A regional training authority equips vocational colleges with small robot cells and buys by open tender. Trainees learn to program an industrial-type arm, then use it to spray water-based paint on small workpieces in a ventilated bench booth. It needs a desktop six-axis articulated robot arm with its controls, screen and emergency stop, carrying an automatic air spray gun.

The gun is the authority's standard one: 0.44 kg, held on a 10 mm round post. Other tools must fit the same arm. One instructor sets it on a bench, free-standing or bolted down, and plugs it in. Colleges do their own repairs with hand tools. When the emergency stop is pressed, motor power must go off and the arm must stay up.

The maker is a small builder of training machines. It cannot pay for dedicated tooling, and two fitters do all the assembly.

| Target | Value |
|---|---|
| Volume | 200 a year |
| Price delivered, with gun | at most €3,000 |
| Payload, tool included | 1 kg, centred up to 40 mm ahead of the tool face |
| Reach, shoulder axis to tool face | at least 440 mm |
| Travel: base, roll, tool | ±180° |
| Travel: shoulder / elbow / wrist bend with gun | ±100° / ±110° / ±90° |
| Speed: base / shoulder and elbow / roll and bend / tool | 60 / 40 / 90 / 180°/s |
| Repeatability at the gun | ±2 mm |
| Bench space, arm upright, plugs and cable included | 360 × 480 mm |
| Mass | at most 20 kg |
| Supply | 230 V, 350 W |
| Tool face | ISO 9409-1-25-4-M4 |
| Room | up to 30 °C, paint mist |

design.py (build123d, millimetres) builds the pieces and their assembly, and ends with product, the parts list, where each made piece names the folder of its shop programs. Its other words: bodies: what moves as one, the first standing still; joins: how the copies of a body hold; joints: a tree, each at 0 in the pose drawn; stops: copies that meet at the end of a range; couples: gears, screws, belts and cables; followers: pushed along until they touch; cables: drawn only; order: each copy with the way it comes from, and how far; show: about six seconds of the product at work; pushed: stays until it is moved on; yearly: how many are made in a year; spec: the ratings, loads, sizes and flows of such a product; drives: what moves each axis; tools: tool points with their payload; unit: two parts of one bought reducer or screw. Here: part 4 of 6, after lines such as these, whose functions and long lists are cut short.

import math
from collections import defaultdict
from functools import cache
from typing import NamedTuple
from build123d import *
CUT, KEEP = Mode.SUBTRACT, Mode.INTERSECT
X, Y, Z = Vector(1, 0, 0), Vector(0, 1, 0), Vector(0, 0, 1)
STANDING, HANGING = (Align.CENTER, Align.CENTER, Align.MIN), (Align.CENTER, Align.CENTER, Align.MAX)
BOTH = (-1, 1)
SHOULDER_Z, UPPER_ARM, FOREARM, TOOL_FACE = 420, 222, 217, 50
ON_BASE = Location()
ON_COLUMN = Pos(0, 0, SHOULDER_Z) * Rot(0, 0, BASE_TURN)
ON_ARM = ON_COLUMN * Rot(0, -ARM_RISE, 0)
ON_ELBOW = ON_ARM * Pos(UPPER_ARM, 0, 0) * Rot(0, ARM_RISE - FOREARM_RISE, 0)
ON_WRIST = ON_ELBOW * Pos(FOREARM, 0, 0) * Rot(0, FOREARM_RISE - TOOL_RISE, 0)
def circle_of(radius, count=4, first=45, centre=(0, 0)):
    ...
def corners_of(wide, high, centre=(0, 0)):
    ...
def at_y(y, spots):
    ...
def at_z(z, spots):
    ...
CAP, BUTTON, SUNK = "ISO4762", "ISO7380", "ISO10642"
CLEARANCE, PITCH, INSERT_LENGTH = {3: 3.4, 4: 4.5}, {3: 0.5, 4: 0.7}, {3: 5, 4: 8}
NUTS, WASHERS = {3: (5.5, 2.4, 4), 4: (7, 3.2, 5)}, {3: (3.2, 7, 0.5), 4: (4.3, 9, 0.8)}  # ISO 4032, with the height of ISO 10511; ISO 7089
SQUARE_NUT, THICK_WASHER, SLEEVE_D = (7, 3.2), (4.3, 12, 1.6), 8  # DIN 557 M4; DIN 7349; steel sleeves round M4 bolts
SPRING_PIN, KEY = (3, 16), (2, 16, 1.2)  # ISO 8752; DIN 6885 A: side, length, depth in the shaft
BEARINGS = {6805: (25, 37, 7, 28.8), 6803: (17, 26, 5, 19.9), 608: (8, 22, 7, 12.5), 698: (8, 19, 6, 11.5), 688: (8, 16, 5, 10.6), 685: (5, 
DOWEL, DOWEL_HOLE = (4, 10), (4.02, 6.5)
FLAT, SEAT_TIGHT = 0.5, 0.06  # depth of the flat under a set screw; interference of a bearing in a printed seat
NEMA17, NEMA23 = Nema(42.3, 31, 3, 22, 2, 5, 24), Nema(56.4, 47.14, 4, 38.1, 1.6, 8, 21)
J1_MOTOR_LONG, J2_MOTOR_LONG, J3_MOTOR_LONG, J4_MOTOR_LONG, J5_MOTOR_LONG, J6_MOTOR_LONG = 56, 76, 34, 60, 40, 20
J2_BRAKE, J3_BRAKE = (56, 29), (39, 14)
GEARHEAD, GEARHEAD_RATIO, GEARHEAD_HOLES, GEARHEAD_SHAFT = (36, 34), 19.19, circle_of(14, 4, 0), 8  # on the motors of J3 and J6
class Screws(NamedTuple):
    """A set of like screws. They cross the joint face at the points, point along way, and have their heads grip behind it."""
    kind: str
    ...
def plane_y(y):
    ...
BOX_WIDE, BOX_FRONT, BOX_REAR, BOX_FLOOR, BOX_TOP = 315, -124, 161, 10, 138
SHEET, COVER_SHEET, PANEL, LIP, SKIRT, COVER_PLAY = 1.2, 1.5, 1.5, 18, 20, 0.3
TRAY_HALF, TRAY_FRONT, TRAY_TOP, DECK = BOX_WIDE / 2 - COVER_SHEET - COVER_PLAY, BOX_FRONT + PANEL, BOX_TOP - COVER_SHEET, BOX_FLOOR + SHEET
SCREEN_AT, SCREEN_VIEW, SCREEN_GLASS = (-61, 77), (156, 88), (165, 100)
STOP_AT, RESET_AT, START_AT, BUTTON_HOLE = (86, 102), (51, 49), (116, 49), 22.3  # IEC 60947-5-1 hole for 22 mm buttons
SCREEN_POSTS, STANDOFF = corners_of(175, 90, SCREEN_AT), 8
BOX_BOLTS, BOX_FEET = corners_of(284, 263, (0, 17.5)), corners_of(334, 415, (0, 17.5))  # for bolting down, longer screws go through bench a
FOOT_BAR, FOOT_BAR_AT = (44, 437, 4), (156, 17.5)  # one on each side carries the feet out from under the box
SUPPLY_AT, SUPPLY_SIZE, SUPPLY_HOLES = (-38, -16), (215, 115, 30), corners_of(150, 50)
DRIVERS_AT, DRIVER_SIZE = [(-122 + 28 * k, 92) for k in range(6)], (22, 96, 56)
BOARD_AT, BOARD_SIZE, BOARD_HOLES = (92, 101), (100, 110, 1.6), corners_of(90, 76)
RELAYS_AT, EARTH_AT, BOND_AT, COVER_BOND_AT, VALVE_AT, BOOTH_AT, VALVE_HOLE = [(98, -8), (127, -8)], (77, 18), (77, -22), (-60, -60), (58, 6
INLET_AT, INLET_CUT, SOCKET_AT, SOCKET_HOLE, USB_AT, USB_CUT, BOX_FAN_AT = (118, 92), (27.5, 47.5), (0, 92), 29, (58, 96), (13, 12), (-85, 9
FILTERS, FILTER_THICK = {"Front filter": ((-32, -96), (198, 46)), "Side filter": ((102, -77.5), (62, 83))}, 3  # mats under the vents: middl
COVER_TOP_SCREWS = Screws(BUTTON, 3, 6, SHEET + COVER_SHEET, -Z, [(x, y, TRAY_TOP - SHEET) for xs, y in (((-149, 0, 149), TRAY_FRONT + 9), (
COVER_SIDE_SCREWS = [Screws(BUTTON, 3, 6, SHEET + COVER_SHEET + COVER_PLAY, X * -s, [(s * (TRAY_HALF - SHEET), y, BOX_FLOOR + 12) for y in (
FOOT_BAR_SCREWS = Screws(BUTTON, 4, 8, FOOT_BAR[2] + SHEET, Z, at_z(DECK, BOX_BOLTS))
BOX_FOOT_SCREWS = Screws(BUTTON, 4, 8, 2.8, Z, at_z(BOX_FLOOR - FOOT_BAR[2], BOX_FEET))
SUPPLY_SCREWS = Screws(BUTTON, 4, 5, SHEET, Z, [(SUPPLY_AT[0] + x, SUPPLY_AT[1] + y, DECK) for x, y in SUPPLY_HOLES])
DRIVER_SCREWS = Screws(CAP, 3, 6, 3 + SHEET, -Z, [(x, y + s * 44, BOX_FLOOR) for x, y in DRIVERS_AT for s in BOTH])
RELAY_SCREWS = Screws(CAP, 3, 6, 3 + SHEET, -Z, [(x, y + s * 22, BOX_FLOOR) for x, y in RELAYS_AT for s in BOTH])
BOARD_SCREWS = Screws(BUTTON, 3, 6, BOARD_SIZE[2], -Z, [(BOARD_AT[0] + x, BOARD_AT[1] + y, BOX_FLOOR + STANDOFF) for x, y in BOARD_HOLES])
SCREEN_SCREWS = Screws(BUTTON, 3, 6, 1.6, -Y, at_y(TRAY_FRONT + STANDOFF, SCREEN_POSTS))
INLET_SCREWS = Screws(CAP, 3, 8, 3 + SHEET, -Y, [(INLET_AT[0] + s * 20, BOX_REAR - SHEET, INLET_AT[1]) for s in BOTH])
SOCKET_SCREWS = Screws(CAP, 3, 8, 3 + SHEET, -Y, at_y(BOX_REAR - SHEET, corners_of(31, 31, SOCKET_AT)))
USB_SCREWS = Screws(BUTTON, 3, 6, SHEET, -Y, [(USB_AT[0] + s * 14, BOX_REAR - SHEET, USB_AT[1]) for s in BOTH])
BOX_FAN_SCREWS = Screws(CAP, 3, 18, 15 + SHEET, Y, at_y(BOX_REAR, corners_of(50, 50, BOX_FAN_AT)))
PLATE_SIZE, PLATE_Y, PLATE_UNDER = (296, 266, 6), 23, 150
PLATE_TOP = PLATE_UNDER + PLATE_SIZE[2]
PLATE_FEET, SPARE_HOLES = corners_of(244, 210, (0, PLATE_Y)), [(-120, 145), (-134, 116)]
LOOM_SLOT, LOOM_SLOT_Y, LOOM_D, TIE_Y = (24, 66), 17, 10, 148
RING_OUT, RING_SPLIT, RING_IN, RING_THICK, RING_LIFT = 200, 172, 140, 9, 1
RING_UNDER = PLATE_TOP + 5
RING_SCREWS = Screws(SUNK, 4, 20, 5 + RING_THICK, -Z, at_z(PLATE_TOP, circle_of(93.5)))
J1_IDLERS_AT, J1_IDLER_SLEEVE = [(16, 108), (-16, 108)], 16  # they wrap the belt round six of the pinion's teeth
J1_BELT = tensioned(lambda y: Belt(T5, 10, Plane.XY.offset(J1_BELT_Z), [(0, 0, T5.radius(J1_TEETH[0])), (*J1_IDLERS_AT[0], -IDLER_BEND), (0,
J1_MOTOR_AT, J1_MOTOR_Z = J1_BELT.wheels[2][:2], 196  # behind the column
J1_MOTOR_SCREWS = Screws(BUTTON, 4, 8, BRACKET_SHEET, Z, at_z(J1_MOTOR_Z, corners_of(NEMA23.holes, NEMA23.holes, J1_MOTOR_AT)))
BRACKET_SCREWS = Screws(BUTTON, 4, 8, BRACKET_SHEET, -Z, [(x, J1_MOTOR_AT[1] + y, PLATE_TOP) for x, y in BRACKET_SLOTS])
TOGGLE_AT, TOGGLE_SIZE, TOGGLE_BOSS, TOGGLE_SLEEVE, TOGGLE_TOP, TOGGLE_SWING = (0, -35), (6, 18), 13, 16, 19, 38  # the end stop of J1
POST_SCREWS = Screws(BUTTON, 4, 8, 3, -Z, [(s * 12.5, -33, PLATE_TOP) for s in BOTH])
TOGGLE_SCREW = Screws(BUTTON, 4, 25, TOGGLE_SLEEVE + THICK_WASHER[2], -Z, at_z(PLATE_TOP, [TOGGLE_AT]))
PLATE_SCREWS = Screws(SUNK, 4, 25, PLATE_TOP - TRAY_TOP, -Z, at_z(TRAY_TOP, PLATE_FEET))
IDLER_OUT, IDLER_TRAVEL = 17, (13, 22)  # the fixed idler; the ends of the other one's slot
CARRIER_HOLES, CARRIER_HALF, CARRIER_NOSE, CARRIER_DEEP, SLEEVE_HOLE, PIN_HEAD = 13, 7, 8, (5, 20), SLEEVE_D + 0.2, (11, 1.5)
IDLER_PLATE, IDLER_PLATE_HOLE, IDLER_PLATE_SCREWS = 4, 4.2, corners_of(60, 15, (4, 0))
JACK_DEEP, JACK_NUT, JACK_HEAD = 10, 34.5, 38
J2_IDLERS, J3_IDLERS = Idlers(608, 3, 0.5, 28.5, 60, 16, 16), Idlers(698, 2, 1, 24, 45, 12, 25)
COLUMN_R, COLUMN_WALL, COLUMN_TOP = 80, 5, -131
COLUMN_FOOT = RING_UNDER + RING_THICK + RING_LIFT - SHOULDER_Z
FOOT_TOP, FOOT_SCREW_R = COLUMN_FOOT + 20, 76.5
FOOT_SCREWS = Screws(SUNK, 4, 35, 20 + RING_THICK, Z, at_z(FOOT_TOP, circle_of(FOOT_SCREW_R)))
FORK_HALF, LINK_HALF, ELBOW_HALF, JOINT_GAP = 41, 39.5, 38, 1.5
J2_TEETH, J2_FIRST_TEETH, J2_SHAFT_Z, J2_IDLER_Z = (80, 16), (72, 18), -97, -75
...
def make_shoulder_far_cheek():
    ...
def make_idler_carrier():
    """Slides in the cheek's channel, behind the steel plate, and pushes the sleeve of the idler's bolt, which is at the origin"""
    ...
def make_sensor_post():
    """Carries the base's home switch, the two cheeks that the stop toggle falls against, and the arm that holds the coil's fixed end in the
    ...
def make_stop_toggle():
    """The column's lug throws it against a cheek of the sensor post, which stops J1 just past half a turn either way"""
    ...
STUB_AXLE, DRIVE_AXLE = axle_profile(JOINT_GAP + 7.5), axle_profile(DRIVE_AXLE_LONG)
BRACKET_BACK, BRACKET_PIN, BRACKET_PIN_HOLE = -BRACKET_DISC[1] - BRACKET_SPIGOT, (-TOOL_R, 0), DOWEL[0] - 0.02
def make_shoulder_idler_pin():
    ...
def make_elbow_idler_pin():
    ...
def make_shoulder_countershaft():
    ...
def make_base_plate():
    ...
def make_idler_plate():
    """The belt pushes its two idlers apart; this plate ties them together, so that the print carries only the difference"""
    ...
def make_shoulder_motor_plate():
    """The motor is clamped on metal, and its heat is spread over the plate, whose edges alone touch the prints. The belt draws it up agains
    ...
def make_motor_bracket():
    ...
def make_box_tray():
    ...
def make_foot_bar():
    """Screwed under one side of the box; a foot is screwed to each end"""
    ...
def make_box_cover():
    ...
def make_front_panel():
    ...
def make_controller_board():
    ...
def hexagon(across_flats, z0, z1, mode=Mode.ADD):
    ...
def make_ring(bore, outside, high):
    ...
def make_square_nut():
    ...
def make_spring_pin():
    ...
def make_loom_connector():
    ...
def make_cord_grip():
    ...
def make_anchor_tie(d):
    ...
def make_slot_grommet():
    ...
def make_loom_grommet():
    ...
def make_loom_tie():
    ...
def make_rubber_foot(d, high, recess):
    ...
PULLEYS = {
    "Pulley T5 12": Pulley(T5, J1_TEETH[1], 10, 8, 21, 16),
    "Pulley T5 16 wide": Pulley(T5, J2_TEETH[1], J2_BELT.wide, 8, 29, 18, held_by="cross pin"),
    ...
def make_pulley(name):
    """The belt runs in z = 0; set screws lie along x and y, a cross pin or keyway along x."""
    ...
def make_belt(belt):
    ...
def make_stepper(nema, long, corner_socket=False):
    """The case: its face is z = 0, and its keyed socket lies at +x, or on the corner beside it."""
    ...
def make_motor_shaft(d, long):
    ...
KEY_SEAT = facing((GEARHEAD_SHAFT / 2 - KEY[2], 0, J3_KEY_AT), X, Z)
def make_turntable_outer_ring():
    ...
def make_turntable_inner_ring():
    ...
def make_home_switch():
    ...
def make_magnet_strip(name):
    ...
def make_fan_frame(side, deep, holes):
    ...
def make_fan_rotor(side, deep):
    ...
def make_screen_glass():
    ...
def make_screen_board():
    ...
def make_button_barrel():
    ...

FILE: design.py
def make_button_bezel():
    with BuildPart() as bezel:
        turned([(11.5, 8), (14.75, 8), (14.75, 11, 1.5), (11.5, 11, 0.6)])
    return bezel.part


def make_button_cap():
    with BuildPart() as cap:
        turned([(0, 8), (11.25, 8), (11.25, 11, 1), (0, 11)])
    return cap.part


def make_stop_head():
    with BuildPart() as head:
        turned([(0, 8), (11.3, 8), (11.3, 20), (20, 24), (20, 36, 4), (12, 39, 10), (0, 39)])
        round_z(3, 23, 38, circle_of(20.9, 18), CUT)
    return head.part


def make_contact_block():
    with BuildPart() as contacts:
        block((-15, 15), (-18, 18), (-14, -47))
        round_z(6, -47, -44, corners_of(18, 24), CUT)
    return contacts.part


def make_power_supply():
    long, wide, high = SUPPLY_SIZE
    with BuildPart() as supply:
        Box(*SUPPLY_SIZE, align=STANDING)
        block((long / 2 - 17, long / 2), (2 - wide / 2, wide / 2 - 2), (16, high), CUT)
        for k in range(10):  # barriers between its nine terminals
            block((long / 2 - 17, long / 2 - 3), (9.5 * k - 43.5, 9.5 * k - 42), (16, 24))
        round_z(56, high, high - 1.5, [(-55, 15)], CUT)
        round_z(4, 0, 5, SUPPLY_HOLES, CUT)
    return supply.part


def make_driver():
    wide, long, high = DRIVER_SIZE
    with BuildPart() as driver:
        Box(wide, long, 3, align=STANDING)
        Box(wide, long - 18, high - 8, align=STANDING)
        for ys in ((-36, -18), (2, 36)):  # plug-in terminals for signals and for power
            block((-2, 8), ys, (3, high))
        for k in range(5):
            block((-wide / 2, 4 - wide / 2), (-long / 2, long / 2), (7 + 8 * k, 12 + 8 * k), CUT)
        round_z(CLEARANCE[3], 0, 3, [(0, s * (long / 2 - 4)) for s in BOTH], CUT)
    return driver.part


def make_motor_relay():
    with BuildPart() as relay:
        Box(14, 52, 3, align=STANDING)
        Box(27.5, 32, 28, align=STANDING)
        with Locations(*at_z(28, corners_of(16, 20))):
            Box(6.3, 0.8, 8, align=STANDING)
        round_z(CLEARANCE[3], 0, 3, [(0, s * 22) for s in BOTH], CUT)
    return relay.part


def make_mains_inlet():
    with BuildPart() as inlet:
        extrude(outline(mirrored([(-25, 4), (-15.5, 25.75), (15.5, 25.75), (25, 4)]), 2), amount=3, dir=Z)
        Box(INLET_CUT[0] - 0.5, INLET_CUT[1] - 0.5, 22, align=HANGING)
        fillet(inlet.edges().filter_by(Axis.Z).group_by(Axis.Z)[0], 2)
        extrude(Pos(0, -13.5, 3) * outline([(-12, -8), (12, -8), (12, 3), (7, 8), (-7, 8), (-12, 3)]), amount=16, dir=-Z, mode=CUT)
        with Locations((-7, -15.5, -30), (0, -11.5, -30), (7, -15.5, -30)):
            Box(2, 4, 30, align=STANDING)
        block((-10, 10), (-3, 4), (3, 4))
        block((-9, 9), (8, 20), (3, 8.5))
        round_z(CLEARANCE[3], 0, 3, [(p[0] - INLET_AT[0], 0) for p in INLET_SCREWS.points], CUT)
    return inlet.part


def make_arm_socket():
    with BuildPart() as socket:
        with BuildSketch():
            RectangleRounded(40, 40, 4)
        extrude(amount=3)
        round_z(28, -12, 15)
        round_z(CLEARANCE[3], 0, 3, [(x - SOCKET_AT[0], z - SOCKET_AT[1]) for x, _, z in SOCKET_SCREWS.points], CUT)
    return socket.part


def make_arm_plug():
    with BuildPart() as plug:
        turned([(14, 7), (17, 7), (17, 22), (15, 23), (15, 40), (8, 48), (0, 48), (0, 15), (14, 15)])
    return plug.part


def make_panel_socket(pins):
    with BuildPart() as socket:
        turned([(0, -9), (6, -9), (6, 0), (7.5, 0), (7.5, 1.5), (6, 1.5), (6, 6.5), (4.7, 6.5), (4.7, 0), (0, 0)])
        round_z(1.2, -13, 5, pins)
    return socket.part


def make_valve_socket_nut():
    with BuildPart() as nut:
        hexagon(14, 0, 2.5)
        round_z(12, 0, 2.5, mode=CUT)
    return nut.part


def make_usb_port():
    with BuildPart() as port:
        extrude(slot(36, 14, [(0, 0)]), amount=-8)
        Box(18, 14, 32, align=HANGING)
        Box(8.5, 7.8, 9, align=HANGING, mode=CUT)  # USB type B
        round_z(3, 0, -6, [(p[0] - USB_AT[0], 0) for p in USB_SCREWS.points], CUT)
    return port.part


def make_filter(name):
    wide, deep = FILTERS[name][1]
    with BuildPart() as mat:
        block((-wide / 2, wide / 2), (-deep / 2, deep / 2), (-FILTER_THICK, 0))
        block((-10, 10), (-deep / 2 - 9, 0), (-FILTER_THICK, 0))  # tab to pull it off by
    return mat.part


def make_earth_tag(d):
    with BuildPart() as tag:
        extrude(pear(0, d, 11, 2), amount=0.8, dir=Z)
        round_z(WASHERS[d][0], 0, 0.8, mode=CUT)
    return tag.part


def make_earth_lock_washer():
    with BuildPart() as washer:  # DIN 6798 A
        add(make_ring(4.3, 8, 0.5))
        round_z(0.9, 0, 0.5, circle_of(3.9, 12), CUT)
    return washer.part


# ================================================================ bought: automatic spray gun, from the bracket's face
def make_gun_body():
    axis = [(GUN_AXIS, 0)]
    with BuildPart() as gun:
        across(outline([(0, 11), (12, 11), (43, 0), (43, -22), (0, -20, 7)], 2), -GUN_HALF, GUN_HALF)
        across(outline([(14, -39), (41, -36), (52, 0), (63, -1), (48, -62), (17, -62)], 2), 1 - GUN_HALF, GUN_HALF - 1)
        chamfer(gun.edges().filter_by(Plane.XZ), 1.2)
        for s in BOTH:  # sunken panels on the slanted bar
            across(outline([(52.5, -10), (58, -10), (49, -47), (43.5, -47)], 1.5), s * (GUN_HALF - 1.6), s * GUN_HALF, CUT)
        across(outline([(37, -2), (56, -4), (50, -21), (37, -21)]), -5, 5)
        round_z(17.5, -20.5, -41, axis)
        turned([(0, 0), (11, 0), (11, 3), (8.5, 3), (8.5, 2.2), (7.5, 2.2), (7.5, 5, 2), (0, 5)], facing((12, 2 - GUN_HALF, -8), -Y))  # plugged cross bore
        round_x(GUN_POST[0] + 0.02, 0, GUN_POST[1] + 1, mode=CUT)
        round_y(4, 0, 20, [(GUN_SCREW_X, 0)], CUT)
        round_z(30, 1, 14, axis, CUT)
    return gun.part


def make_gun_cylinder():
    with BuildPart() as cylinder:
        turned([(0, 1), (15, 1), (15, 32, 3), (10, 33), (10, 37), (14, 37, 1), (14, 54, 1), (3, 54), (3, 55.5), (0, 55.5)], Pos(GUN_AXIS, 0))
        round_z(2, 36, 55, circle_of(14.5, 20, 0, (GUN_AXIS, 0)), CUT)
    return cylinder.part


def make_gun_air_cap():
    with BuildPart() as cap:
        turned([(0, -62), (14, -62), (16.5, -65, 1), (16.5, -75, 3), (11, -80), (2, -80), (1.2, -83), (0.5, -83), (0.5, -76), (0, -76)], Pos(GUN_AXIS, 0))
        for x, y in circle_of(9.5, 2, 35, (GUN_AXIS, 0)):  # horns
            turned([(0, -76), (3.8, -76), (2.2, -89, 1), (0, -89)], Pos(x, y))
    return cap.part


def make_gun_fittings():
    nipple = [(0, 0), (4.5, 0), (4.5, 4), (6, 4), (6, 9), (4.5, 9), (4.5, 11), (5.7, 11), (5.7, 17), (5, 18), (3, 18), (3, 8), (0, 8)]
    knob = [(0, 0), (5.5, 0), (5.5, 7, 2), (3, 7), (3, 10), (6.3, 10), (6.3, 17, 1), (0, 17)]
    with BuildPart() as fittings:
        turned(nipple, facing((16, 0, -46), -X))  # fluid
        turned([(r * 1.15, z * 1.4) for r, z in nipple], facing((10.5, 0, 9.5), Vector(-0.25, 0, 1)))  # spray air
        turned(nipple, facing((24, GUN_HALF, -8), Y))  # trigger air
        turned(knob, facing((57.5, 0, -2), Vector(0.25, 0, 1)))  # fan width
        add(make_gun_body(), mode=CUT)
    return fittings.part


# ================================================================ where each copy sits, and the order of assembly
FRAMES = {"base": ON_BASE, "J1 rotor": ON_BASE, "J1 stop": ON_BASE, "column": ON_COLUMN, "J2 countershaft": ON_COLUMN, "J2 rotor": ON_COLUMN, "upper arm": ON_ARM, "J3 pinion": ON_ARM, "J3 rotor": ON_ARM,
          "elbow": ON_ELBOW, "J4 countershaft": ON_ELBOW, "J4 rotor": ON_ELBOW, "J4 stop": ON_ELBOW, "forearm": ON_ELBOW, "J5 countershaft": ON_ELBOW, "J5 rotor": ON_ELBOW,
          "wrist": ON_WRIST, "J6 rotor": ON_WRIST, "tool": ON_WRIST}
PLACES, BODIES, JOINS, STANDARD = defaultdict(list), {body: [] for body in FRAMES}, [], {}
PULLEY_ON = defaultdict(list)
SHAFTS = {"forearm": "Roll shaft-1", "J2 countershaft": "Shoulder countershaft-1", "J4 countershaft": "Roll countershaft-1", "J5 countershaft": "Wrist countershaft-1"}
OVER = Rot(180, 0, 0)


def spot(body, point):
    return [round(v, 3) for v in (FRAMES[body] * Pos(Vector(point))).position]


def heading(body, way):
    return [round(v, 6) for v in (FRAMES[body] * Pos(Vector(way))).position - FRAMES[body].position]


def copy(piece, body, place=Location()):
    PLACES[piece].append(FRAMES[body] * place)
    BODIES[body].append(f"{piece}-{len(PLACES[piece])}")
    return BODIES[body][-1]


def copies(piece, shape):
    return [place * shape for place in PLACES[piece]]


def put(names, body, *moves):
    """A step; the moves lead from the copies' place outward."""
    if len(moves) == 1:
        return {"put": names, "from": heading(body, moves[0].normalized()), "travel": round(moves[0].length)}
    return {"put": names, "path": [heading(body, move) for move in moves]} if moves else {"put": names}


def fit(piece, body, moves=(), places=(Location(),), to=None, how="press"):
    names = [copy(piece, body, place) for place in places]
    JOINS.extend([name, to, how] for name in names if to)
    return put(names, body, *([moves] if isinstance(moves, Vector) else moves))


def group(name, steps, body, *moves):
    return [{"group": name, "steps": steps}, put(["@" + name], body, *moves)]


def standard(piece, bought, **more):
    STANDARD[piece] = {"bought": bought, **({"finish": "stainless steel"} if bought.startswith("ISO") else {}), **more}
    return piece


def screw_piece(kind, d, length):
    style = {CAP: "Cap", BUTTON: "Button", SUNK: "Countersunk"}[kind]
    return standard(f"{style} screw M{d}x{length}", f"{kind} M{d}x{length}", finish="blackened steel" if (kind, length) == (SUNK, PLATE_SCREWS.length) else "stainless steel")


def drive(screws, body):
    """In the arm, every screw and set screw without a lock nut goes in with a thread locker that suits plastics."""
    return fit(screw_piece(*screws[:3]), body, screws.way * -(screws.length + 35), screws.places(screws.grip))


def inserts(screws, body, host):
    size = f"M{screws.d}x{INSERT_LENGTH[screws.d]}"
    return fit(standard(f"Insert {size}", f"INSERT {size}"), body, screws.way * -30, screws.places(), host)


def clinched(screws, host="Box tray-1"):
    return fit(standard(f"Clinch nut M{screws.d}", f"CLINCH M{screws.d}"), "base", screws.way * 10, [place * OVER for place in screws.places()], host)


def nuts(d, body, moves, places):
    return fit(standard(f"Nut M{d}", f"ISO4032 M{d}"), body, moves, places)


def lock_nuts(d, body, moves, places):
    return fit(standard(f"Lock nut M{d}", f"ISO10511 M{d}"), body, moves, places)


def washers(d, body, moves, places):
    return fit(standard(f"Washer M{d}", f"ISO7089 M{d}"), body, moves, places)


def square_nuts(body, moves, places):
    return fit("Square nut M4", body, moves, places)


def thick_washers(body, moves, places):
    return fit("Thick washer M4", body, moves, places)


def set_screws(d, length, body, moves, places):
    return fit(standard(f"Set screw M{d}x{length}", f"ISO4026 M{d}x{length}"), body, moves, places)


def dowel_piece():
    return standard("Dowel", "ISO2338 {}x{}".format(*DOWEL))


def pins(dowels, body, side):
    return fit(dowel_piece(), body, Y * side * 15, [facing(p, Y) for p in at_y(dowels.y - DOWEL[1] / 2, dowels.spots)])


SPACER_OUTSIDE = {3: 5, 4: 6.5, 5: 7, 8: 10.5, 17: 19.5}


def spacers(bore, long, body, moves, places):
    piece = standard(f"Spacer {bore}x{long}", f"spacer ring {bore} x {SPACER_OUTSIDE[bore]} x {long}", material="stainless steel 304", finish="stainless steel")
    return fit(piece, body, moves, places)


def sleeves(long, body, moves, places):
    return fit(standard(f"Sleeve 4x{long:g}", f"spacer sleeve 4 x {SLEEVE_D} x {long:g}", material="stainless steel 304", finish="stainless steel"), body, moves, places)


def bearing(number, outer, inner, place, moves, housing=None):
    """Pressed into its printed housing, where a shoulder, spacer or washer on the open side keeps it."""
    rings = [copy(standard(f"Bearing {number} {ring} ring", f"BEARING {number}"), body, FRAMES[body].inverse() * FRAMES[outer] * place) for ring, body in (("outer", outer), ("inner", inner))]
    if housing:
        JOINS.append([rings[0], housing, "press"])
    if inner in SHAFTS:
        JOINS.append([rings[1], SHAFTS[inner], "press"])
    return put(rings, outer, moves)


def idlers(number, count, body, moves, places):
    piece = standard(f"Idler bearing {number}", f"BEARING {number}")
    return [fit(piece, body, moves, [place * Pos(0, 0, k * BEARINGS[number][2]) for place in places]) for k in range(count)]


def idler_posts(pin, row, bolt, body, feet):
    """On each foot a thick washer, the bearings, their pin and its bolt; z points away from the seat."""
    way, stack = Plane(feet[0]).z_dir, THICK_WASHER[2] + row.count * BEARINGS[row.bearing][2]
    return [thick_washers(body, way * 20, feet), *idlers(row.bearing, row.count, body, way * 20, [foot * Pos(0, 0, THICK_WASHER[2]) for foot in feet]),
            fit(pin, body, way * 25, [foot * Pos(0, 0, stack) * OVER for foot in feet]), drive(Screws(SUNK, 4, bolt, stack + PIN_HEAD[1], -way, [foot.position for foot in feet]), body)]


def pulley(name, body, seat, moves, stop_lug=False):
    """A pulley slid on its shaft. A spring pin is driven through both, or one set screw is run down on the flat or key and the other a quarter turn on. As a stop lug, the first has a head."""
    step, p = fit(name, body, moves, [seat]), PULLEYS[name]
    PULLEY_ON[body] += step["put"]
    if p.held_by == "cross pin":
        return [step, fit("Spring pin", body, Plane(seat).x_dir * 25, [seat * facing(Z * p.screw_z(), X, Z)], step["put"][0])]
    long, sunk = 4 if p.hub_long else 3, KEY[2] - KEY[0] if p.held_by == "key" else FLAT
    tips = [seat * facing(way * (p.bore / 2 - deep) + Z * p.screw_z(), way) for way, deep in ((X, sunk), (Y, 0))]
    lug = [fit(screw_piece(CAP, p.screw(), 6), body, Plane(tips[0]).z_dir * 15, [tips[0] * Pos(0, 0, 6)])] if stop_lug else []
    return [step, *lug, *(set_screws(p.screw(), long, body, Plane(tip).z_dir * (p.hub - p.bore + 6) / 2, [tip * Pos(0, 0, long)]) for tip in tips[len(lug):])]


def motor(piece, body, rotor, face, flat, *more):
    """A stepper on its mounting face, its shaft turned so that the flat looks along flat."""
    shaft = copy(f"{piece} shaft", rotor, facing(face.position, Plane(face).z_dir, flat))
    return put([copy(piece, body, face), shaft, *more], body)


def looped(piece, body, place=Location()):
    return {"put": [copy(piece, body, place)], "in_place": "wound"}  # an endless belt, laid slack over the open ends of its pulleys and then tensioned


def tied(piece, body, place):
    return fit(piece, body, places=[place]) | {"in_place": "tied"}


def plugged(body, place, *moves):
    """Plug and socket are mated in the hand, once both sections of the loom are there, and laid in their place."""
    return fit("Loom connector", body, moves, [place])


def home_switch(place, body, host):
    return fit("Home switch", body, Plane(place).z_dir * 15, [place], host, "glue")


def magnet_strip(name, place, body, host):
    return fit(name, body, Plane(place).z_dir * 15, [place], host, "glue")


def axle(piece, body, half, side, host):
    """An axle screwed to its link; on the far side of J2 a bush lines it for the loom."""
    screws, place = axle_screws(half, side), facing((0, side * half, 0), Y * side, X)
    steps = [inserts(screws, body, host), fit(piece, body, Y * side * 20, [place]), drive(screws, body)]
    if (body, side) == ("upper arm", 1):
        steps.append(fit("Loom bush", body, Y * 20, [place * Pos(0, 0, STUB_AXLE[0][1])], steps[1]["put"][0], "snap"))
    return steps


def capped(body, x, y, host):
    screws = cap_screws(x, y)
    return [inserts(screws, body, host), fit("Joint cap", body, screws.way * -20, [facing((x, y, 0), -screws.way, X)]), drive(screws, body)]


def tensioner(place, slide, pin, row, body, host):
    """Two idlers on a steel plate in a cheek: one fixed, one in a slot, along which a jack screw pushes it. Each is clamped from outside through a steel sleeve."""
    out, along, back = Plane(place).z_dir, Plane(place).x_dir, row.sink + IDLER_PLATE
    posts, plate_screws = [place * Pos(x, 0, 0) for x in (-IDLER_OUT, slide)], idler_plate_screws(place, row)
    clamp = Screws(CAP, 4, row.clamp, row.deep - CARRIER_DEEP[1] + WASHERS[4][2], -out, [(posts[1] * Pos(-CARRIER_HOLES, 0, CARRIER_DEEP[1])).position])
    jack = Screws(CAP, 4, row.jack, slide + CARRIER_NOSE + row.jack - JACK_NUT, -along, [(place * Pos(JACK_NUT, 0, JACK_DEEP)).position])
    carrier = fit("Idler carrier", body, places=posts[1:])
    return [inserts(plate_screws, body, host), square_nuts(body, out * -25, [place * facing((JACK_NUT, 0, JACK_DEEP), -X, Z)]),
            *group(f"{body} carrier", [carrier, inserts(clamp, body, carrier["put"][0])], body, out * -30),
            washers(4, body, out * 25, clamp.places(row.deep - CARRIER_DEEP[1])), drive(clamp, body), drive(jack, body),
            fit("Idler plate", body, out * -20, [place * Pos(0, 0, row.sink)]), drive(plate_screws, body), sleeves(row.deep - back, body, out * 45, [post * Pos(0, 0, back) for post in posts]),
            *idler_posts(pin, row, row.bolt, body, [post * Pos(0, 0, row.sink) * OVER for post in posts]),
            washers(4, body, out * 25, [post * Pos(0, 0, row.deep) for post in posts]),
            lock_nuts(4, body, out * 25, [post * Pos(0, 0, row.deep + WASHERS[4][2]) for post in posts])]


def earth_point(place, host, sheet=SHEET):
    """A stud pressed into masked, bare sheet, with its tag, toothed washer and nut; z runs from the sheet's outer face inward."""
    b, way = "base", Plane(place).z_dir
    return [fit(standard("Earth stud", "STUD M4x12"), b, way * -15, [place], host), fit("Earth tag", b, way * 130, [place * Pos(0, 0, sheet)]),
            fit("Earth lock washer", b, way * 130, [place * Pos(0, 0, sheet + 0.8)]), nuts(4, b, way * 130, [place * Pos(0, 0, sheet + 1.3)])]


def panel_button(kind, cap, at):
    place = facing((at[0], BOX_FRONT, at[1]), -Y, X)
    return [put([copy(piece, "base", place) for piece in (f"{kind} barrel", f"{kind} bezel", cap)], "base", Y * -30),
            fit(f"{kind} nut", "base", Y * 20, [place * Pos(0, 0, -PANEL - SHEET)]), fit(f"{kind} contacts", "base", Y * 20, [place])]


def on_rear(at, y=BOX_REAR):
    return [facing((at[0], y, at[1]), Y, -X)]

def build_box():
    b, screen = "base", facing((SCREEN_AT[0], TRAY_FRONT + STANDOFF, SCREEN_AT[1]), -Y, X)
    standoff, fan = standard("Standoff M3x8", "STANDOFF M3x8"), on_rear(BOX_FAN_AT, BOX_REAR - SHEET)[0] * OVER
    return [
        fit("Box tray", b),
        *[clinched(screws) for screws in (COVER_TOP_SCREWS, *COVER_SIDE_SCREWS, FOOT_BAR_SCREWS, DRIVER_SCREWS, RELAY_SCREWS, INLET_SCREWS, SOCKET_SCREWS, BOX_FAN_SCREWS)],
        *[fit(standoff, b, screws.way * 15, screws.places(-STANDOFF), "Box tray-1") for screws in (BOARD_SCREWS, SCREEN_SCREWS)],
        *[step for at in (EARTH_AT, BOND_AT) for step in earth_point(facing((*at, BOX_FLOOR), Z, Y), "Box tray-1")],
        fit("Foot bar", b, Z * -15, [Pos(s * FOOT_BAR_AT[0], FOOT_BAR_AT[1], BOX_FLOOR - FOOT_BAR[2]) * Rot(0, 0, 90 - 90 * s) for s in BOTH]), drive(FOOT_BAR_SCREWS, b),
        fit("Box foot", b, Z * -15, [Pos(x, y, BOX_FLOOR - FOOT_BAR[2]) for x, y in BOX_FEET]), drive(BOX_FOOT_SCREWS, b),
        *[fit(name, b, Z * -15, [Pos(*at, BOX_FLOOR)], "Box tray-1", "glue") for name, (at, _) in FILTERS.items()],  # held by their self-adhesive edge
        put([copy("Box fan frame", b, fan), copy("Box fan rotor", b, fan)], b, Y * -30), drive(BOX_FAN_SCREWS, b),
        fit("Front panel", b, Y * -15, [plane_y(TRAY_FRONT).location], "Box tray-1", "glue"),
        put([copy("Screen glass", b, screen), copy("Screen board", b, screen)], b, Y * 30), drive(SCREEN_SCREWS, b),
        *panel_button("Stop button", "Stop button head", STOP_AT), *panel_button("Push button", "Reset button cap", RESET_AT), *panel_button("Push button", "Start button cap", START_AT),
        fit("Power supply", b, Z * 130, [Pos(*SUPPLY_AT, DECK)]), drive(SUPPLY_SCREWS, b),
        fit("Stepper driver", b, Z * 130, [Pos(x, y, DECK) for x, y in DRIVERS_AT]), drive(DRIVER_SCREWS, b),
        fit("Motor relay", b, Z * 130, [Pos(*at, DECK) for at in RELAYS_AT]), drive(RELAY_SCREWS, b),
        fit("Controller board", b, (Z * 70, Y * -20, Z * 60), [Pos(*BOARD_AT, BOX_FLOOR + STANDOFF)]), drive(BOARD_SCREWS, b),
        fit("Mains inlet", b, Y * 40, on_rear(INLET_AT)), drive(INLET_SCREWS, b),
        fit("Arm socket", b, Y * 20, on_rear(SOCKET_AT)), drive(SOCKET_SCREWS, b),
        fit("Valve socket", b, Y * 20, on_rear(VALVE_AT)), fit("Valve socket nut", b, Y * -20, on_rear(VALVE_AT, BOX_REAR - SHEET - 2.5)),
        fit("Booth socket", b, Y * 20, on_rear(BOOTH_AT)), fit("Booth socket nut", b, Y * -20, on_rear(BOOTH_AT, BOX_REAR - SHEET - 2.5)),
        fit("USB port", b, Y * -30, on_rear(USB_AT, BOX_REAR - SHEET)), drive(USB_SCREWS, b),
        *group("cover", [fit("Box cover", b), clinched(PLATE_SCREWS, "Box cover-1"), *earth_point(facing((*COVER_BOND_AT, BOX_TOP), -Z, X), "Box cover-1", COVER_SHEET)], b, Z * 135),
        *[drive(screws, b) for screws in (COVER_TOP_SCREWS, *COVER_SIDE_SCREWS)],
    ]


def build_column():
    b = "column"
    return [
        fit("Column", b), inserts(FLOOR_SCREWS, b, "Column-1"), magnet_strip("Base magnet strip", J1_STRIP, b, "Column-1"),
        *[nuts(4, b, Vector(x, y, 0) / 5, [facing((x, y, FOOT_TOP), Z, (x, y, 0))]) for x, y in circle_of(FOOT_SCREW_R)],
        put([copy("Turntable outer ring", "base", Pos(0, 0, RING_UNDER)), copy("Turntable inner ring", b, Pos(0, 0, COLUMN_FOOT - RING_THICK))], b, Z * -20), drive(FOOT_SCREWS, b),
    ]


def fill_column():
    """The coil is laid and tied in the empty column; then come the shoulder motor, its belt's idler and the hatch."""
    b, seat, stack = "column", J2_FIRST_BELT.seat(1), 1.8 + J2_JOCKEY_COUNT * BEARINGS[624][2]
    face, jockey = facing((0, J2_MOTOR_Y, J2_MOTOR_Z), Y, Z), facing((J2_JOCKEY[0], J2_JOCKEY_PAD[0], J2_JOCKEY_Z), -Y, X)
    stepper = [motor("J2 motor", b, "J2 rotor", face, Plane(seat).x_dir, copy("J2 brake", b, face * Pos(0, 0, -J2_MOTOR_LONG) * OVER)), *pulley("Pulley GT3 18", "J2 rotor", seat, Y * 25)]
    return [
        tied("Coil tie", b, COIL_END), fit("Shoulder motor plate", b, Z * 90, [plane_y(FORK_HALF).location]),
        *group("shoulder motor", stepper, b, Y * -150), washers(4, b, Z * 85, J2_MOTOR_SCREWS.places(J2_PLATE[2])), drive(J2_MOTOR_SCREWS, b),
        washers(4, b, Z * 30, [jockey]), spacers(4, 1, b, Z * 30, [jockey * Pos(0, 0, 0.8)]), *idlers(624, J2_JOCKEY_COUNT, b, Z * 30, [jockey * Pos(0, 0, 1.8)]),
        spacers(4, 1, b, Z * 30, [jockey * Pos(0, 0, stack)]), nuts(4, b, Z * 30, [jockey * Pos(0, 0, stack + 1)]),
        washers(4, b, Y * 15, [facing((J2_JOCKEY[0], J2_JOCKEY_PAD[1], J2_JOCKEY_Z), Y)]), drive(Screws(CAP, 4, 40, J2_JOCKEY_PAD[1] - J2_JOCKEY_PAD[0] + WASHERS[4][2], -Y, [jockey.position]), b),
        fit("Hatch", b, Y * -30, to="Column-1", how="snap"),
    ]


def build_base():
    b, seat, pivot = "base", J1_BELT.seat(2), Pos(*TOGGLE_AT, PLATE_TOP)
    stepper = [motor("J1 motor", b, "J1 rotor", facing((*J1_MOTOR_AT, J1_MOTOR_Z), -Z, Y), Plane(seat).x_dir), *pulley("Pulley T5 12", "J1 rotor", seat, Z * -25),
               fit("Motor bracket", b, Z * -30, [Pos(*J1_MOTOR_AT, PLATE_TOP)]), drive(J1_MOTOR_SCREWS, b)]
    return [
        fit("Plate foot", b, Z * 20, [Pos(x, y, PLATE_UNDER) for x, y in PLATE_FEET]), spacers(4, PLATE_UNDER - BOX_TOP, b, Z * 20, [Pos(x, y, BOX_TOP) for x, y in PLATE_FEET]),
        fit("Base plate", b, Z * 20, [Pos(0, 0, PLATE_UNDER)]), fit("Slot grommet", b, Z * 20, [Pos(0, LOOM_SLOT_Y, PLATE_UNDER)]),
        tied("Loom tie", b, Pos(0, TIE_Y, PLATE_UNDER)), drive(PLATE_SCREWS, b),
        fit("Sensor post", b, Z * 20, [Pos(0, 0, PLATE_TOP)]), drive(POST_SCREWS, b), home_switch(J1_SENSOR, b, "Sensor post-1"), tied("Coil tie", b, COIL_START),
        sleeves(TOGGLE_SLEEVE, b, Z * 20, [pivot]), fit("Stop toggle", "J1 stop", Z * 25, [pivot]), thick_washers(b, Z * 20, [pivot * Pos(0, 0, TOGGLE_SLEEVE)]), drive(TOGGLE_SCREW, b),
        spacers(4, RING_UNDER - PLATE_TOP, b, Z * 20, RING_SCREWS.places()),
        *group("column", build_column(), b, Z * 40), drive(RING_SCREWS, b), *fill_column(),
        sleeves(J1_IDLER_SLEEVE, b, Z * 20, [Pos(*at, PLATE_TOP) for at in J1_IDLERS_AT]),
        *idler_posts("Elbow idler pin", J3_IDLERS, 40, b, [Pos(*at, PLATE_TOP + J1_IDLER_SLEEVE) for at in J1_IDLERS_AT]),  # the same idlers as the elbow's
        *group("base motor", stepper, b, Y * 80), looped("J1 belt", b, J1_BELT.plane.location), drive(BRACKET_SCREWS, b),
    ]


def build_wrist():
    b, halves, face = "wrist", {-1: "Wrist cover-1", 1: "Wrist body-1"}, facing((J6_GEAR_X, 0, 0), X, -Z)
    unit = [copy("J6 gearhead", b, face * Rot(0, 0, 45)), copy("J6 output shaft", "tool", face)]
    earthed, others = J6_GEAR_SCREWS._replace(points=J6_GEAR_SCREWS.points[:1], grip=J6_GEAR_SCREWS.grip + 0.8), J6_GEAR_SCREWS._replace(points=J6_GEAR_SCREWS.points[1:])
    nose = [fit("Nose ring", b), home_switch(J6_SENSOR, b, "Nose ring-1")]
    collar = [fit("Tool flange", "tool"), magnet_strip("Tool magnet strip", J6_STRIP, "tool", "Tool flange-1")]
    JOINS.append(["Tool flange-1", "Tool hub-1", "glue"])
    return [
        fit("Wrist body", b), pins(WRIST_DOWELS, b, -1), put(motor("J6 motor", b, "J6 rotor", face * Pos(0, 0, -GEARHEAD[1]), -Z, *unit)["put"], b, Y * -40),
        fit("Wrist cover", b, Y * -40), drive(WRIST_SCREWS, b), nuts(3, b, Y * 15, [facing((x, WRIST_SCREWS.grip, z), Y, (x, 0, z)) for x, _, z in WRIST_SCREWS.points]),
        fit("Wrist earth tag", b, X * 15, [facing(earthed.places(J6_GEAR_SCREWS.grip)[0].position, X, (0, -2, 1))]), drive(earthed, b), drive(others, b),
        *[inserts(NOSE_SCREWS._replace(points=[p for p in NOSE_SCREWS.points if p[1] * s > 0]), b, halves[s]) for s in BOTH], home_switch(J5_SENSOR, b, halves[-1]),
        *axle("Stub axle", b, WRIST_HALF, -1, halves[-1]), *axle("Drive axle", b, WRIST_HALF, 1, halves[1]),
        fit("Tool hub", "tool", X * 30, [facing((TOOL_FACE, 0, 0), -X, -Y)]), thick_washers("tool", X * 20, HUB_END_SCREW.places()), drive(HUB_END_SCREW, "tool"),
        set_screws(4, 5, "tool", Z * -35, [facing((HUB_SCREW_X, 0, FLAT - GEARHEAD_SHAFT / 2 - 5), -Z)]),
        *group("nose ring", nose, b, X * 25), drive(NOSE_SCREWS, b), *group("tool flange", collar, b, X * 15),
    ]


def wrist_jockey():
    """The idler of the wrist's output belt, on the forearm's cheek."""
    b, (x, z), jack_y = "forearm", J5_JOCKEY, J5_JOCKEY_NUT - SQUARE_NUT[1] / 2
    jockey = facing((x, FOREARM_SIDE, z), Y, Z)
    return [square_nuts(b, Y * -15, [facing((x, J5_JOCKEY_NUT, z), -Y, X), Pos(x, jack_y, J5_JACK_NUT)]),
            washers(4, b, Y * 15, [jockey]), spacers(4, 1, b, Y * 15, [jockey * Pos(0, 0, 0.8)]), *idlers(624, 2, b, Y * 15, [jockey * Pos(0, 0, 1.8)]),
            drive(Screws(CAP, 4, 20, 11.8, -Y, [jockey.position]), b), drive(Screws(CAP, 4, 16, 16, Z, [(x, jack_y, z - SQUARE_NUT[0] / 2)]), b)]


def wrist_idlers():
    """The first belt's idlers: the upper on a stud with a lock nut, the lower on a screw."""
    b, stack = "forearm", J5_IDLER_SHIM + J5_IDLER[2]
    lower, upper = (WEDGE_AT * facing(mouth, -way) for mouth, way in WEDGE_HOLES)
    steps = []
    for end, shim in ((lower, 3), (upper, J5_IDLER_SHIM)):
        out = Plane(end).z_dir.cross(X).normalized()
        out *= -25 * math.copysign(1, out.Y)
        steps += [spacers(3, J5_IDLER_SHIM, b, out, [end]), fit("Flanged idler", b, out, [end * Pos(0, 0, stack - J5_IDLER[2] / 2)]), spacers(3, shim, b, out, [end * Pos(0, 0, stack)])]
    return [*steps, drive(Screws(CAP, 3, 14, stack + 3, -Plane(lower).z_dir, [lower.position]), b),
            set_screws(3, 20, b, Plane(upper).z_dir * 30, [upper * Pos(0, 0, 20 - WEDGE_STUD)]), lock_nuts(3, b, Plane(upper).z_dir * 20, [upper * Pos(0, 0, stack + J5_IDLER_SHIM)])]


def build_forearm():
    b, shaft, host = "forearm", "J5 countershaft", "Forearm-1"
    motor_seat, pinion, roll = facing((J5_CORNER.X, J5_MOTOR_Y, 0), X, Y), J5_BELT.seat(1, True), facing((NECK_X, 0, 0), -X, -Y)
    flat, (rear, front) = Plane(pinion).x_dir, (facing((x, 0, 0), X) for x in ROLL_BEARINGS)
    stepper = [motor("J5 motor", b, "J5 rotor", facing((J5_MOTOR_X, J5_MOTOR_Y, 0), -X, Y), Y), *pulley("Pulley HTD3 13", "J5 rotor", motor_seat, X * -25)]
    cheek = [fit("Forearm cheek", b), bearing(6805, b, "wrist", facing((FOREARM, WRIST_FORK, 0), Y), Y * -15, "Forearm cheek-1"),
             bearing(685, b, shaft, facing((J5_SHAFT_X, FOREARM_SIDE, 0), -Y), Y * 15, "Forearm cheek-1"), *wrist_jockey()]
    return [
        fit("Forearm", b), *[inserts(screws, b, host) for screws in (ROLL_SCREWS, BRIDGE_SCREWS, FOREARM_SCREWS)], fit("Idler wedge", b, (Z * 12, Y * -20), [WEDGE_AT], host, "glue"),
        magnet_strip("Roll magnet strip", J4_STRIP, b, host), magnet_strip("Wrist magnet strip", J5_STRIP, b, host),
        bearing(6805, b, "wrist", facing((FOREARM, -WRIST_FORK, 0), -Y), Y * 15, host), bearing(685, b, shaft, facing((J5_SHAFT_X, J5_RECESS_Y, 0), Y), Y * -25, host),
        nuts(3, b, (Y * 10, X * 150), [facing((J5_JACK[0], J5_JACK_SEAT, J5_JACK[1]), Y, X)]),
        *group("wrist motor", stepper, b, X * 170), fit("Shoulder washer", b, X * -40, J5_MOTOR_SCREWS.places()), drive(J5_MOTOR_SCREWS, b),
        set_screws(3, 16, b, Y * -25, [facing((J5_JACK[0], J5_MOTOR_Y - NEMA17.side / 2 - 16, J5_JACK[1]), -Y)]),
        fit("Forearm bridge", b, X * 100), drive(BRIDGE_SCREWS, b),
        *group("wrist", build_wrist(), b, Y * 90), pins(FOREARM_DOWELS, b, 1), *group("forearm cheek", cheek, b, Y * 30), drive(FOREARM_SCREWS, b),
        fit("Wrist countershaft", shaft, Y * 120, [facing((J5_SHAFT_X, 0, 0), Y, flat)]),
        spacers(5, 7, shaft, Y * -25, [facing((J5_SHAFT_X, J5_RECESS_Y, 0), -Y)]), *pulley("Pulley HTD3 38", shaft, facing((J5_SHAFT_X, J5_FIRST_Y, 0), -Y, flat), Y * -25),
        spacers(5, 1, shaft, Y * 25, [facing((J5_SHAFT_X, FOREARM_SIDE, 0), Y)]), *pulley("Pulley HTD3 14", shaft, pinion, Y * 25),
        fit("Axle liner", "wrist", Y * 30, [facing((0, WRIST_HALF - AXLE_FLANGE[1] + 0.1, 0), Y)]),
        fit("Wrist pulley", "wrist", Y * 20), drive(WRIST_PULLEY_SCREWS, "wrist"), looped("J5 belt", b, J5_BELT.plane.location),
        *wrist_idlers(), looped("J5 first belt", b),  # in through the window, over the motor pulley's end, and one strand round the rib's nose
        fit("Strain relief bush", "wrist", Y * 20, [CORD_GRIP_AT], "Wrist pulley-1", "snap"), tied("Branch tie", b, FOREARM_ANCHOR), *capped(b, FOREARM, WRIST_CAP_Y, host),
        fit("Roll shaft", b, X * -15, [roll]), drive(ROLL_SCREWS, b),
        bearing(6803, "elbow", b, front, X * -55), fit("Circlip", b, X * -50, [front * OVER], "Roll shaft-1", "snap"),
        *pulley("Pulley GT3 48", b, J4_BELT.seat(0), X * -35, stop_lug=True),  # set back against the rear bearing, it takes up the shaft's end play
        spacers(17, 1.5, b, X * -15, [rear * Pos(0, 0, BEARINGS[6803][2])]), bearing(6803, "elbow", b, rear, X * -15),
        fit("Roll coil hub", b, X * -65, [J4_COIL.place * Pos(0, 0, ROLL_START) * OVER], "Roll shaft-1", "glue"),
        fit("Roll stop ring", "J4 stop", (X * 9, Z * -40), [STOP_RING_AT]), looped("J4 belt", "elbow", J4_BELT.plane.location),
    ]


def build_elbow():
    """Motor and forearm come with their belts hung on. The countershaft, both its pulleys overhung, is hooked into the two slack loops above the open half and swung down into its seat."""
    b, shaft, host = "elbow", "J4 countershaft", "Elbow plain half-1"
    motor_seat, wheel, face = J4_FIRST_BELT.seat(1, True), J4_FIRST_BELT.seat(0, True), facing((J4_MOTOR_X, 0, J4_MOTOR_Z), X, Z)
    rear, front = (facing((x, BUSH_THROW, J4_SHAFT_Z), way) for x, way in ((BUSH_X, X), (BUSH_X + BUSH[1], -X)))
    hub = ON_ELBOW.inverse() * ON_ARM * J3_COIL.place * OVER * Pos(0, 0, ELBOW_HALF + STUB_AXLE[0][1])
    stepper = [motor("J4 motor", b, "J4 rotor", face, Plane(motor_seat).x_dir), fit("Motor plate", b, X * 30, [face]), drive(J4_MOTOR_SCREWS, b),
               *pulley("Pulley GT2 18", "J4 rotor", motor_seat, X * 25), looped("J4 first belt", b, J4_FIRST_BELT.plane.location)]
    # The rear bearing is pressed on the bare shaft, and into the bush by its outer ring. The shaft's end then stands on the anvil, and a sleeve presses on both rings of the front bearing.
    spindle = [fit("Roll countershaft", shaft, places=[facing((0, BUSH_THROW, J4_SHAFT_Z), X, Plane(wheel).x_dir)]), bearing(685, b, shaft, rear, X * -25, "Eccentric bush-1")]
    counter = [fit("Eccentric bush", b, places=[facing((BUSH_X, 0, J4_SHAFT_Z), X, Y)], to=host, how="clamp"),
               *group("roll spindle", spindle, b, X * -45), bearing(685, b, shaft, front, X * 25, "Eccentric bush-1"),
               spacers(5, 1, shaft, X * -25, [rear * OVER]), *pulley("Pulley GT2 80", shaft, wheel, X * -25),
               spacers(5, 1, shaft, X * 25, [front * OVER]), *pulley("Pulley GT3 16", shaft, J4_BELT.seat(1), X * 25)]
    return [
        fit("Elbow plain half", b), inserts(BUSH_SCREW, b, host), magnet_strip("Arm magnet strip", J3_STRIP, b, host), home_switch(J4_SENSOR, b, host),
        pins(ELBOW_DOWELS, b, -1), square_nuts(b, Y * -20, [Pos(J4_JACK_X, 0, J4_JACK_NUT) * OVER]), tied("Branch tie", b, ROLL_ANCHOR),
        *group("roll motor", stepper, b, Y * -40), *group("forearm", build_forearm(), b, Y * -70), *group("roll countershaft", counter, b, Y * -60),
        fit("Elbow belt half", b, Y * -70), nuts(3, b, Y * 30, [facing((x, ELBOW_NUTS_Y, z), Y, X) for x, _, z in ELBOW_SCREWS.points]), drive(ELBOW_SCREWS, b),
        set_screws(3, BUSH_SCREW.length, b, Y * 40, [facing((x, BUSH_LEVER[0] / 2 + BUSH_SCREW.length, z), Y) for x, _, z in BUSH_SCREW.points]),
        set_screws(4, 16, b, Z * 45, [Pos(J4_JACK_X, 0, J4_MOTOR_Z + NEMA17.side / 2 - 0.2 + 16)]),
        *axle("Stub axle", b, ELBOW_HALF, -1, "Elbow belt half-1"), *axle("Stub axle", b, ELBOW_HALF, 1, host),
        fit("Elbow coil hub", b, Y * 20, [hub], f"Stub axle-{len(PLACES['Stub axle'])}", "glue"),
    ]

def build_upper_arm():
    b, near, far, seat = "upper arm", "Arm near cheek-1", "Arm far cheek-1", J3_BELT.seat(2)
    face, fan = facing((J3_MOTOR_X, J3_MOTOR_Y, 0), -Y, X), facing((ARM_FAN_X, ARM_FAN_Y, 0), Y, X)
    motor_face, output = face * Pos(0, 0, -GEARHEAD[1]) * Rot(0, 0, 45), facing(face.position, -Y, Plane(seat).x_dir)
    unit = [copy("J3 gearhead", b, face), copy("J3 output shaft", "J3 pinion", output), copy("J3 brake", b, motor_face * Pos(0, 0, -J3_MOTOR_LONG) * OVER)]
    stepper = [motor("J3 motor", b, "J3 rotor", motor_face, X, *unit), fit("Key", "J3 pinion", Plane(seat).x_dir * 15, [output * KEY_SEAT])]
    far_cheek = [fit("Arm far cheek", b), bearing(6805, b, "elbow", facing((UPPER_ARM, LINK_HALF, 0), Y), Y * -15, far), home_switch(J3_SENSOR, b, far),
                 put([copy("Arm fan frame", b, fan), copy("Arm fan rotor", b, fan)], b, Y * -30),
                 *group("duct lid", [fit("Duct lid", b), inserts(ARM_FAN_SCREWS, b, "Duct lid-1")], b, Y * -20), drive(ARM_FAN_SCREWS, b)]
    near_cheek = [fit("Arm near cheek", b), bearing(6805, b, "elbow", facing((UPPER_ARM, -LINK_HALF, 0), -Y), Y * 15, near),
                  bearing(688, b, "J3 pinion", facing((J3_MOTOR_X, J3_BEARING_Y, 0), -Y), Y * 25, near),
                  drive(KEEPER_SCREWS, b), washers(4, b, Y * 20, [place * OVER for place in KEEPER_SCREWS.places()]), nuts(4, b, Y * 20, [place * OVER for place in KEEPER_SCREWS.places(-WASHERS[4][2])]),
                  *tensioner(J3_TENSIONER, -J3_BELT.wheels[3][1], "Elbow idler pin", J3_IDLERS, b, near)]
    return [
        fit("Drum belt half", b), inserts(DRUM_SCREWS, b, "Drum belt half-1"),
        pins(DRUM_DOWELS, b, 1),
        fit("Drum plain half", b, Y * 20), drive(DRUM_SCREWS, b), magnet_strip("Arm magnet strip", J2_STRIP, b, "Drum plain half-1"),
        *[step for s, half in zip(BOTH, ("Drum belt half-1", "Drum plain half-1"))
          for step in (*axle("Stub axle", b, LINK_HALF, s, half), inserts(SADDLE_SCREWS._replace(points=[p for p in SADDLE_SCREWS.points if p[1] * s > 0]), b, half))],
        fit("Arm block", b, X * 20), drive(SADDLE_SCREWS, b), *[inserts(ARM_SCREWS[s], b, "Arm block-1") for s in BOTH], *[pins(ARM_DOWELS[s], b, s) for s in BOTH],
        *group("elbow motor", stepper, b, Y * 105), drive(GEARHEAD_SCREWS, b), *pulley("Pulley T5 16", "J3 pinion", seat, Y * -35),
        *group("arm far cheek", far_cheek, b, Y * 30), drive(ARM_SCREWS[1], b),
        *group("elbow", build_elbow(), b, Y * -110), looped("J3 belt", b, J3_BELT.plane.location),
        *group("arm near cheek", near_cheek, b, Y * -40), drive(ARM_SCREWS[-1], b),
        tied("Branch tie", b, ELBOW_ANCHOR), *[plugged(b, place, X * -7, Y * 30) for place in ARM_CONNECTORS],
        *capped(b, UPPER_ARM, ELBOW_CAP_Y[-1], near), *capped(b, UPPER_ARM, ELBOW_CAP_Y[1], far),
    ]


def build_shoulder():
    b, shaft, near, far = "column", "J2 countershaft", "Shoulder near cheek-1", "Shoulder far cheek-1"
    pinion, near_seat, far_seat = J2_BELT.seat(2, True), facing((0, -FORK_HALF, J2_SHAFT_Z), -Y), facing((0, J2_FAR_SEAT, J2_SHAFT_Z), Y)
    counter = [fit("Bearing block", b), bearing(688, b, shaft, facing((0, -PEDESTAL_HALF, J2_SHAFT_Z), Y), Y * -15, "Bearing block-1"),
               fit("Shoulder countershaft", shaft, Y * 60, [facing((0, 0, J2_SHAFT_Z), Y, Plane(pinion).x_dir)]),
               *pulley("Pulley GT3 72", shaft, J2_FIRST_BELT.seat(0), Y * 35), spacers(8, 4, shaft, Y * -45, [facing((0, -PEDESTAL_HALF, J2_SHAFT_Z), -Y)]), *pulley("Pulley T5 16 wide", shaft, pinion, Y * -40),
               spacers(8, 0.5, shaft, Y * -15, [near_seat * OVER]), spacers(8, 2, shaft, Y * 15, [far_seat * OVER])]
    far_cheek = [fit("Shoulder far cheek", b), bearing(6805, b, "upper arm", facing((0, FORK_HALF, 0), Y), Y * -15, far), bearing(688, b, shaft, far_seat, Y * -35, far), home_switch(J2_SENSOR, b, far),
                 fit("Loom grommet", b, (Plane(GROMMET_AT).z_dir * 18, Y * 40), [GROMMET_AT])]
    near_cheek = [fit("Shoulder near cheek", b), bearing(6805, b, "upper arm", facing((0, -FORK_HALF, 0), -Y), Y * 15, near), bearing(688, b, shaft, near_seat, Y * 15, near),
                  *tensioner(J2_TENSIONER, J2_BELT.wheels[3][0], "Shoulder idler pin", J2_IDLERS, b, near)]
    fan = facing((*COLUMN_FAN_AT, COLUMN_TOP - COLUMN_FAN_SCREWS.grip), Z, X)
    floor = [fit("Shoulder floor", b), *[inserts(screws, b, "Shoulder floor-1") for screws in (COLUMN_FAN_SCREWS, J2_JACK._replace(way=Z))],
             put([copy("Arm fan frame", b, fan), copy("Arm fan rotor", b, fan)], b, Z * -20), drive(COLUMN_FAN_SCREWS, b)]
    return [
        *group("shoulder floor", floor, b, Z * 30), drive(FLOOR_SCREWS, b),
        *[inserts(screws, b, "Shoulder floor-1") for screws in (BLOCK_SCREWS, *FORK_SCREWS.values(), *FORK_LONG_SCREWS.values())], *[pins(FORK_DOWELS[s], b, s) for s in BOTH],
        *group("shoulder countershaft", counter, b, Z * 50), drive(BLOCK_SCREWS, b), looped("J2 first belt", b, J2_FIRST_BELT.plane.location),
        set_screws(J2_JACK.d, J2_JACK.length, b, Z * 60, J2_JACK.places(J2_JACK.grip)),
        *group("shoulder far cheek", far_cheek, b, Y * 50), drive(FORK_SCREWS[1], b), drive(FORK_LONG_SCREWS[1], b),
        *group("upper arm", build_upper_arm(), b, Y * -120), looped("J2 belt", b, J2_BELT.plane.location),
        *group("shoulder near cheek", near_cheek, b, Y * -70), drive(FORK_SCREWS[-1], b), drive(FORK_LONG_SCREWS[-1], b),
        *[plugged(b, place, Vector(-20, 20, 0)) for place in SHOULDER_CONNECTORS],
        inserts(BIG_CAP_SCREWS, b, near), fit("Shoulder cap", b, Y * -45), drive(BIG_CAP_SCREWS, b), *capped(b, 0, SHOULDER_CAP_Y, far),
    ]


def build_tool():
    b, face = "tool", Pos(TOOL_FACE + BRACKET_DISC[1], 0, 0)
    seat = face * facing((0, 0, 0), X, -Z)
    bracket = [fit("Gun bracket", b, places=[seat]), fit(dowel_piece(), b, X * -15, [seat * Pos(*BRACKET_PIN) * OVER], "Gun bracket-1")]
    return [
        *group("gun bracket", bracket, b, X * 15), drive(TOOL_SCREWS, b),
        put([copy(f"Spray gun {part}", b, face) for part in ("body", "cylinder", "air cap", "fittings")], b, X * 30),
        set_screws(4, 5, b, Y * 25, [face * facing((GUN_SCREW_X, GUN_POST[0] / 2 - FLAT + 5, 0), Y)]),
    ]


ORDER = [*build_box(), *build_base(), *build_shoulder(), *build_tool(), fit("Arm plug", "base", Y * 20, on_rear(SOCKET_AT))]

if __name__ == "__main__":
    assembly = Compound(children=[
        *copies("Box tray", make_box_tray()),  # Box tray
        *copies("Earth tag", make_earth_tag(4)),  # Earth tag
        *copies("Earth lock washer", make_earth_lock_washer()),  # Earth lock washer
        *copies("Foot bar", make_foot_bar()),  # Foot bar
        *copies("Box foot", make_rubber_foot(20, BOX_FLOOR - FOOT_BAR[2], True)),  # Box foot
        *copies("Front filter", make_filter("Front filter")),  # Front filter
        *copies("Side filter", make_filter("Side filter")),  # Side filter
        *copies("Box fan frame", make_fan_frame(60, 15, 50)),  # Box fan frame
        *copies("Box fan rotor", make_fan_rotor(60, 15)),  # Box fan rotor
        *copies("Front panel", make_front_panel()),  # Front panel
        *copies("Screen glass", make_screen_glass()),  # Screen glass
        *copies("Screen board", make_screen_board()),  # Screen board
        *copies("Stop button barrel", make_button_barrel()),  # Stop button barrel
        *copies("Stop button bezel", make_button_bezel()),  # Stop button bezel
        *copies("Stop button head", make_stop_head()),  # Stop button head
        *copies("Stop button nut", make_ring(22, 29, -6)),  # Stop button nut
        *copies("Stop button contacts", make_contact_block()),  # Stop button contacts
        *copies("Push button barrel", make_button_barrel()),  # Push button barrel
        *copies("Push button bezel", make_button_bezel()),  # Push button bezel
        *copies("Reset button cap", make_button_cap()),  # Reset button cap
        *copies("Push button nut", make_ring(22, 29, -6)),  # Push button nut
        *copies("Push button contacts", make_contact_block()),  # Push button contacts
        *copies("Start button cap", make_button_cap()),  # Start button cap
        *copies("Power supply", make_power_supply()),  # Power supply
        *copies("Stepper driver", make_driver()),  # Stepper driver
        *copies("Motor relay", make_motor_relay()),  # Motor relay
        *copies("Controller board", make_controller_board()),  # Controller board
        *copies("Mains inlet", make_mains_inlet()),  # Mains inlet
        *copies("Arm socket", make_arm_socket()),  # Arm socket
        *copies("Valve socket", make_panel_socket([(s * 2, 0) for s in BOTH])),  # Valve socket
        *copies("Valve socket nut", make_valve_socket_nut()),  # Valve socket nut
        *copies("Booth socket", make_panel_socket([(0, 0), *circle_of(3, 7)])),  # Booth socket
        *copies("Booth socket nut", make_valve_socket_nut()),  # Booth socket nut
        *copies("USB port", make_usb_port()),  # USB port
        *copies("Box cover", make_box_cover()),  # Box cover
        *copies("J1 motor shaft", make_motor_shaft(NEMA23.shaft, NEMA23.shaft_long)),  # J1 motor shaft
        *copies("J1 motor", make_stepper(NEMA23, J1_MOTOR_LONG)),  # J1 motor
        *copies("Pulley T5 12", make_pulley("Pulley T5 12")),  # Pulley T5 12
        *copies("Motor bracket", make_motor_bracket()),  # Motor bracket
        *copies("Plate foot", make_rubber_foot(25, PLATE_UNDER - BOX_TOP, False)),  # Plate foot
        *copies("Base plate", make_base_plate()),  # Base plate
        *copies("Slot grommet", make_slot_grommet()),  # Slot grommet
        *copies("Loom tie", make_loom_tie()),  # Loom tie
        *copies("Sensor post", make_sensor_post()),  # Sensor post
        *copies("Home switch", make_home_switch()),  # Home switch
        *copies("Stop toggle", make_stop_toggle()),  # Stop toggle
        *copies("Thick washer M4", make_ring(*THICK_WASHER)),  # Thick washer M4
        *copies("J2 brake", make_ring(0, *J2_BRAKE)),  # J2 brake
        *copies("J2 motor shaft", make_motor_shaft(NEMA23.shaft, NEMA23.shaft_long)),  # J2 motor shaft
        *copies("J2 motor", make_stepper(NEMA23, J2_MOTOR_LONG)),  # J2 motor
        *copies("Pulley GT3 18", make_pulley("Pulley GT3 18")),  # Pulley GT3 18
        *copies("Column", make_column()),  # Column
        *copies("Shoulder motor plate", make_shoulder_motor_plate()),  # Shoulder motor plate
        *copies("Base magnet strip", make_magnet_strip("Base magnet strip")),  # Base magnet strip
        *copies("Square nut M4", make_square_nut()),  # Square nut M4
        *copies("Hatch", make_hatch()),  # Hatch
        *copies("Turntable outer ring", make_turntable_outer_ring()),  # Turntable outer ring
        *copies("Turntable inner ring", make_turntable_inner_ring()),  # Turntable inner ring
        *copies("Elbow idler pin", make_elbow_idler_pin()),  # Elbow idler pin
        *copies("J1 belt", make_belt(J1_BELT)),  # J1 belt
        *copies("Bearing block", make_bearing_block()),  # Bearing block
        *copies("Shoulder countershaft", make_shoulder_countershaft()),  # Shoulder countershaft
        *copies("Pulley GT3 72", make_pulley("Pulley GT3 72")),  # Pulley GT3 72
        *copies("Spring pin", make_spring_pin()),  # Spring pin
        *copies("Pulley T5 16 wide", make_pulley("Pulley T5 16 wide")),  # Pulley T5 16 wide
        *copies("Shoulder far cheek", make_shoulder_far_cheek()),  # Shoulder far cheek
        *copies("Loom grommet", make_loom_grommet()),  # Loom grommet
        *copies("Loom connector", make_loom_connector()),  # Loom connector
        *copies("Coil tie", make_anchor_tie(LOOM_D)),  # Coil tie
        *copies("Branch tie", make_anchor_tie(BRANCH_D)),  # Branch tie
        *copies("Strain relief bush", make_cord_grip()),  # Strain relief bush
        *copies("Shoulder near cheek", make_shoulder_near_cheek()),  # Shoulder near cheek
        *copies("Idler carrier", make_idler_carrier()),  # Idler carrier
        *copies("Idler plate", make_idler_plate()),  # Idler plate
        *copies("Shoulder idler pin", make_shoulder_idler_pin()),  # Shoulder idler pin
        *copies("Shoulder floor", make_shoulder_floor()),  # Shoulder floor
        *copies("Arm fan frame", make_fan_frame(40, 10, 32)),  # Arm fan frame
        *copies("Arm fan rotor", make_fan_rotor(40, 10)),  # Arm fan rotor
        *copies("J2 first belt", make_belt(J2_FIRST_BELT)),  # J2 first belt
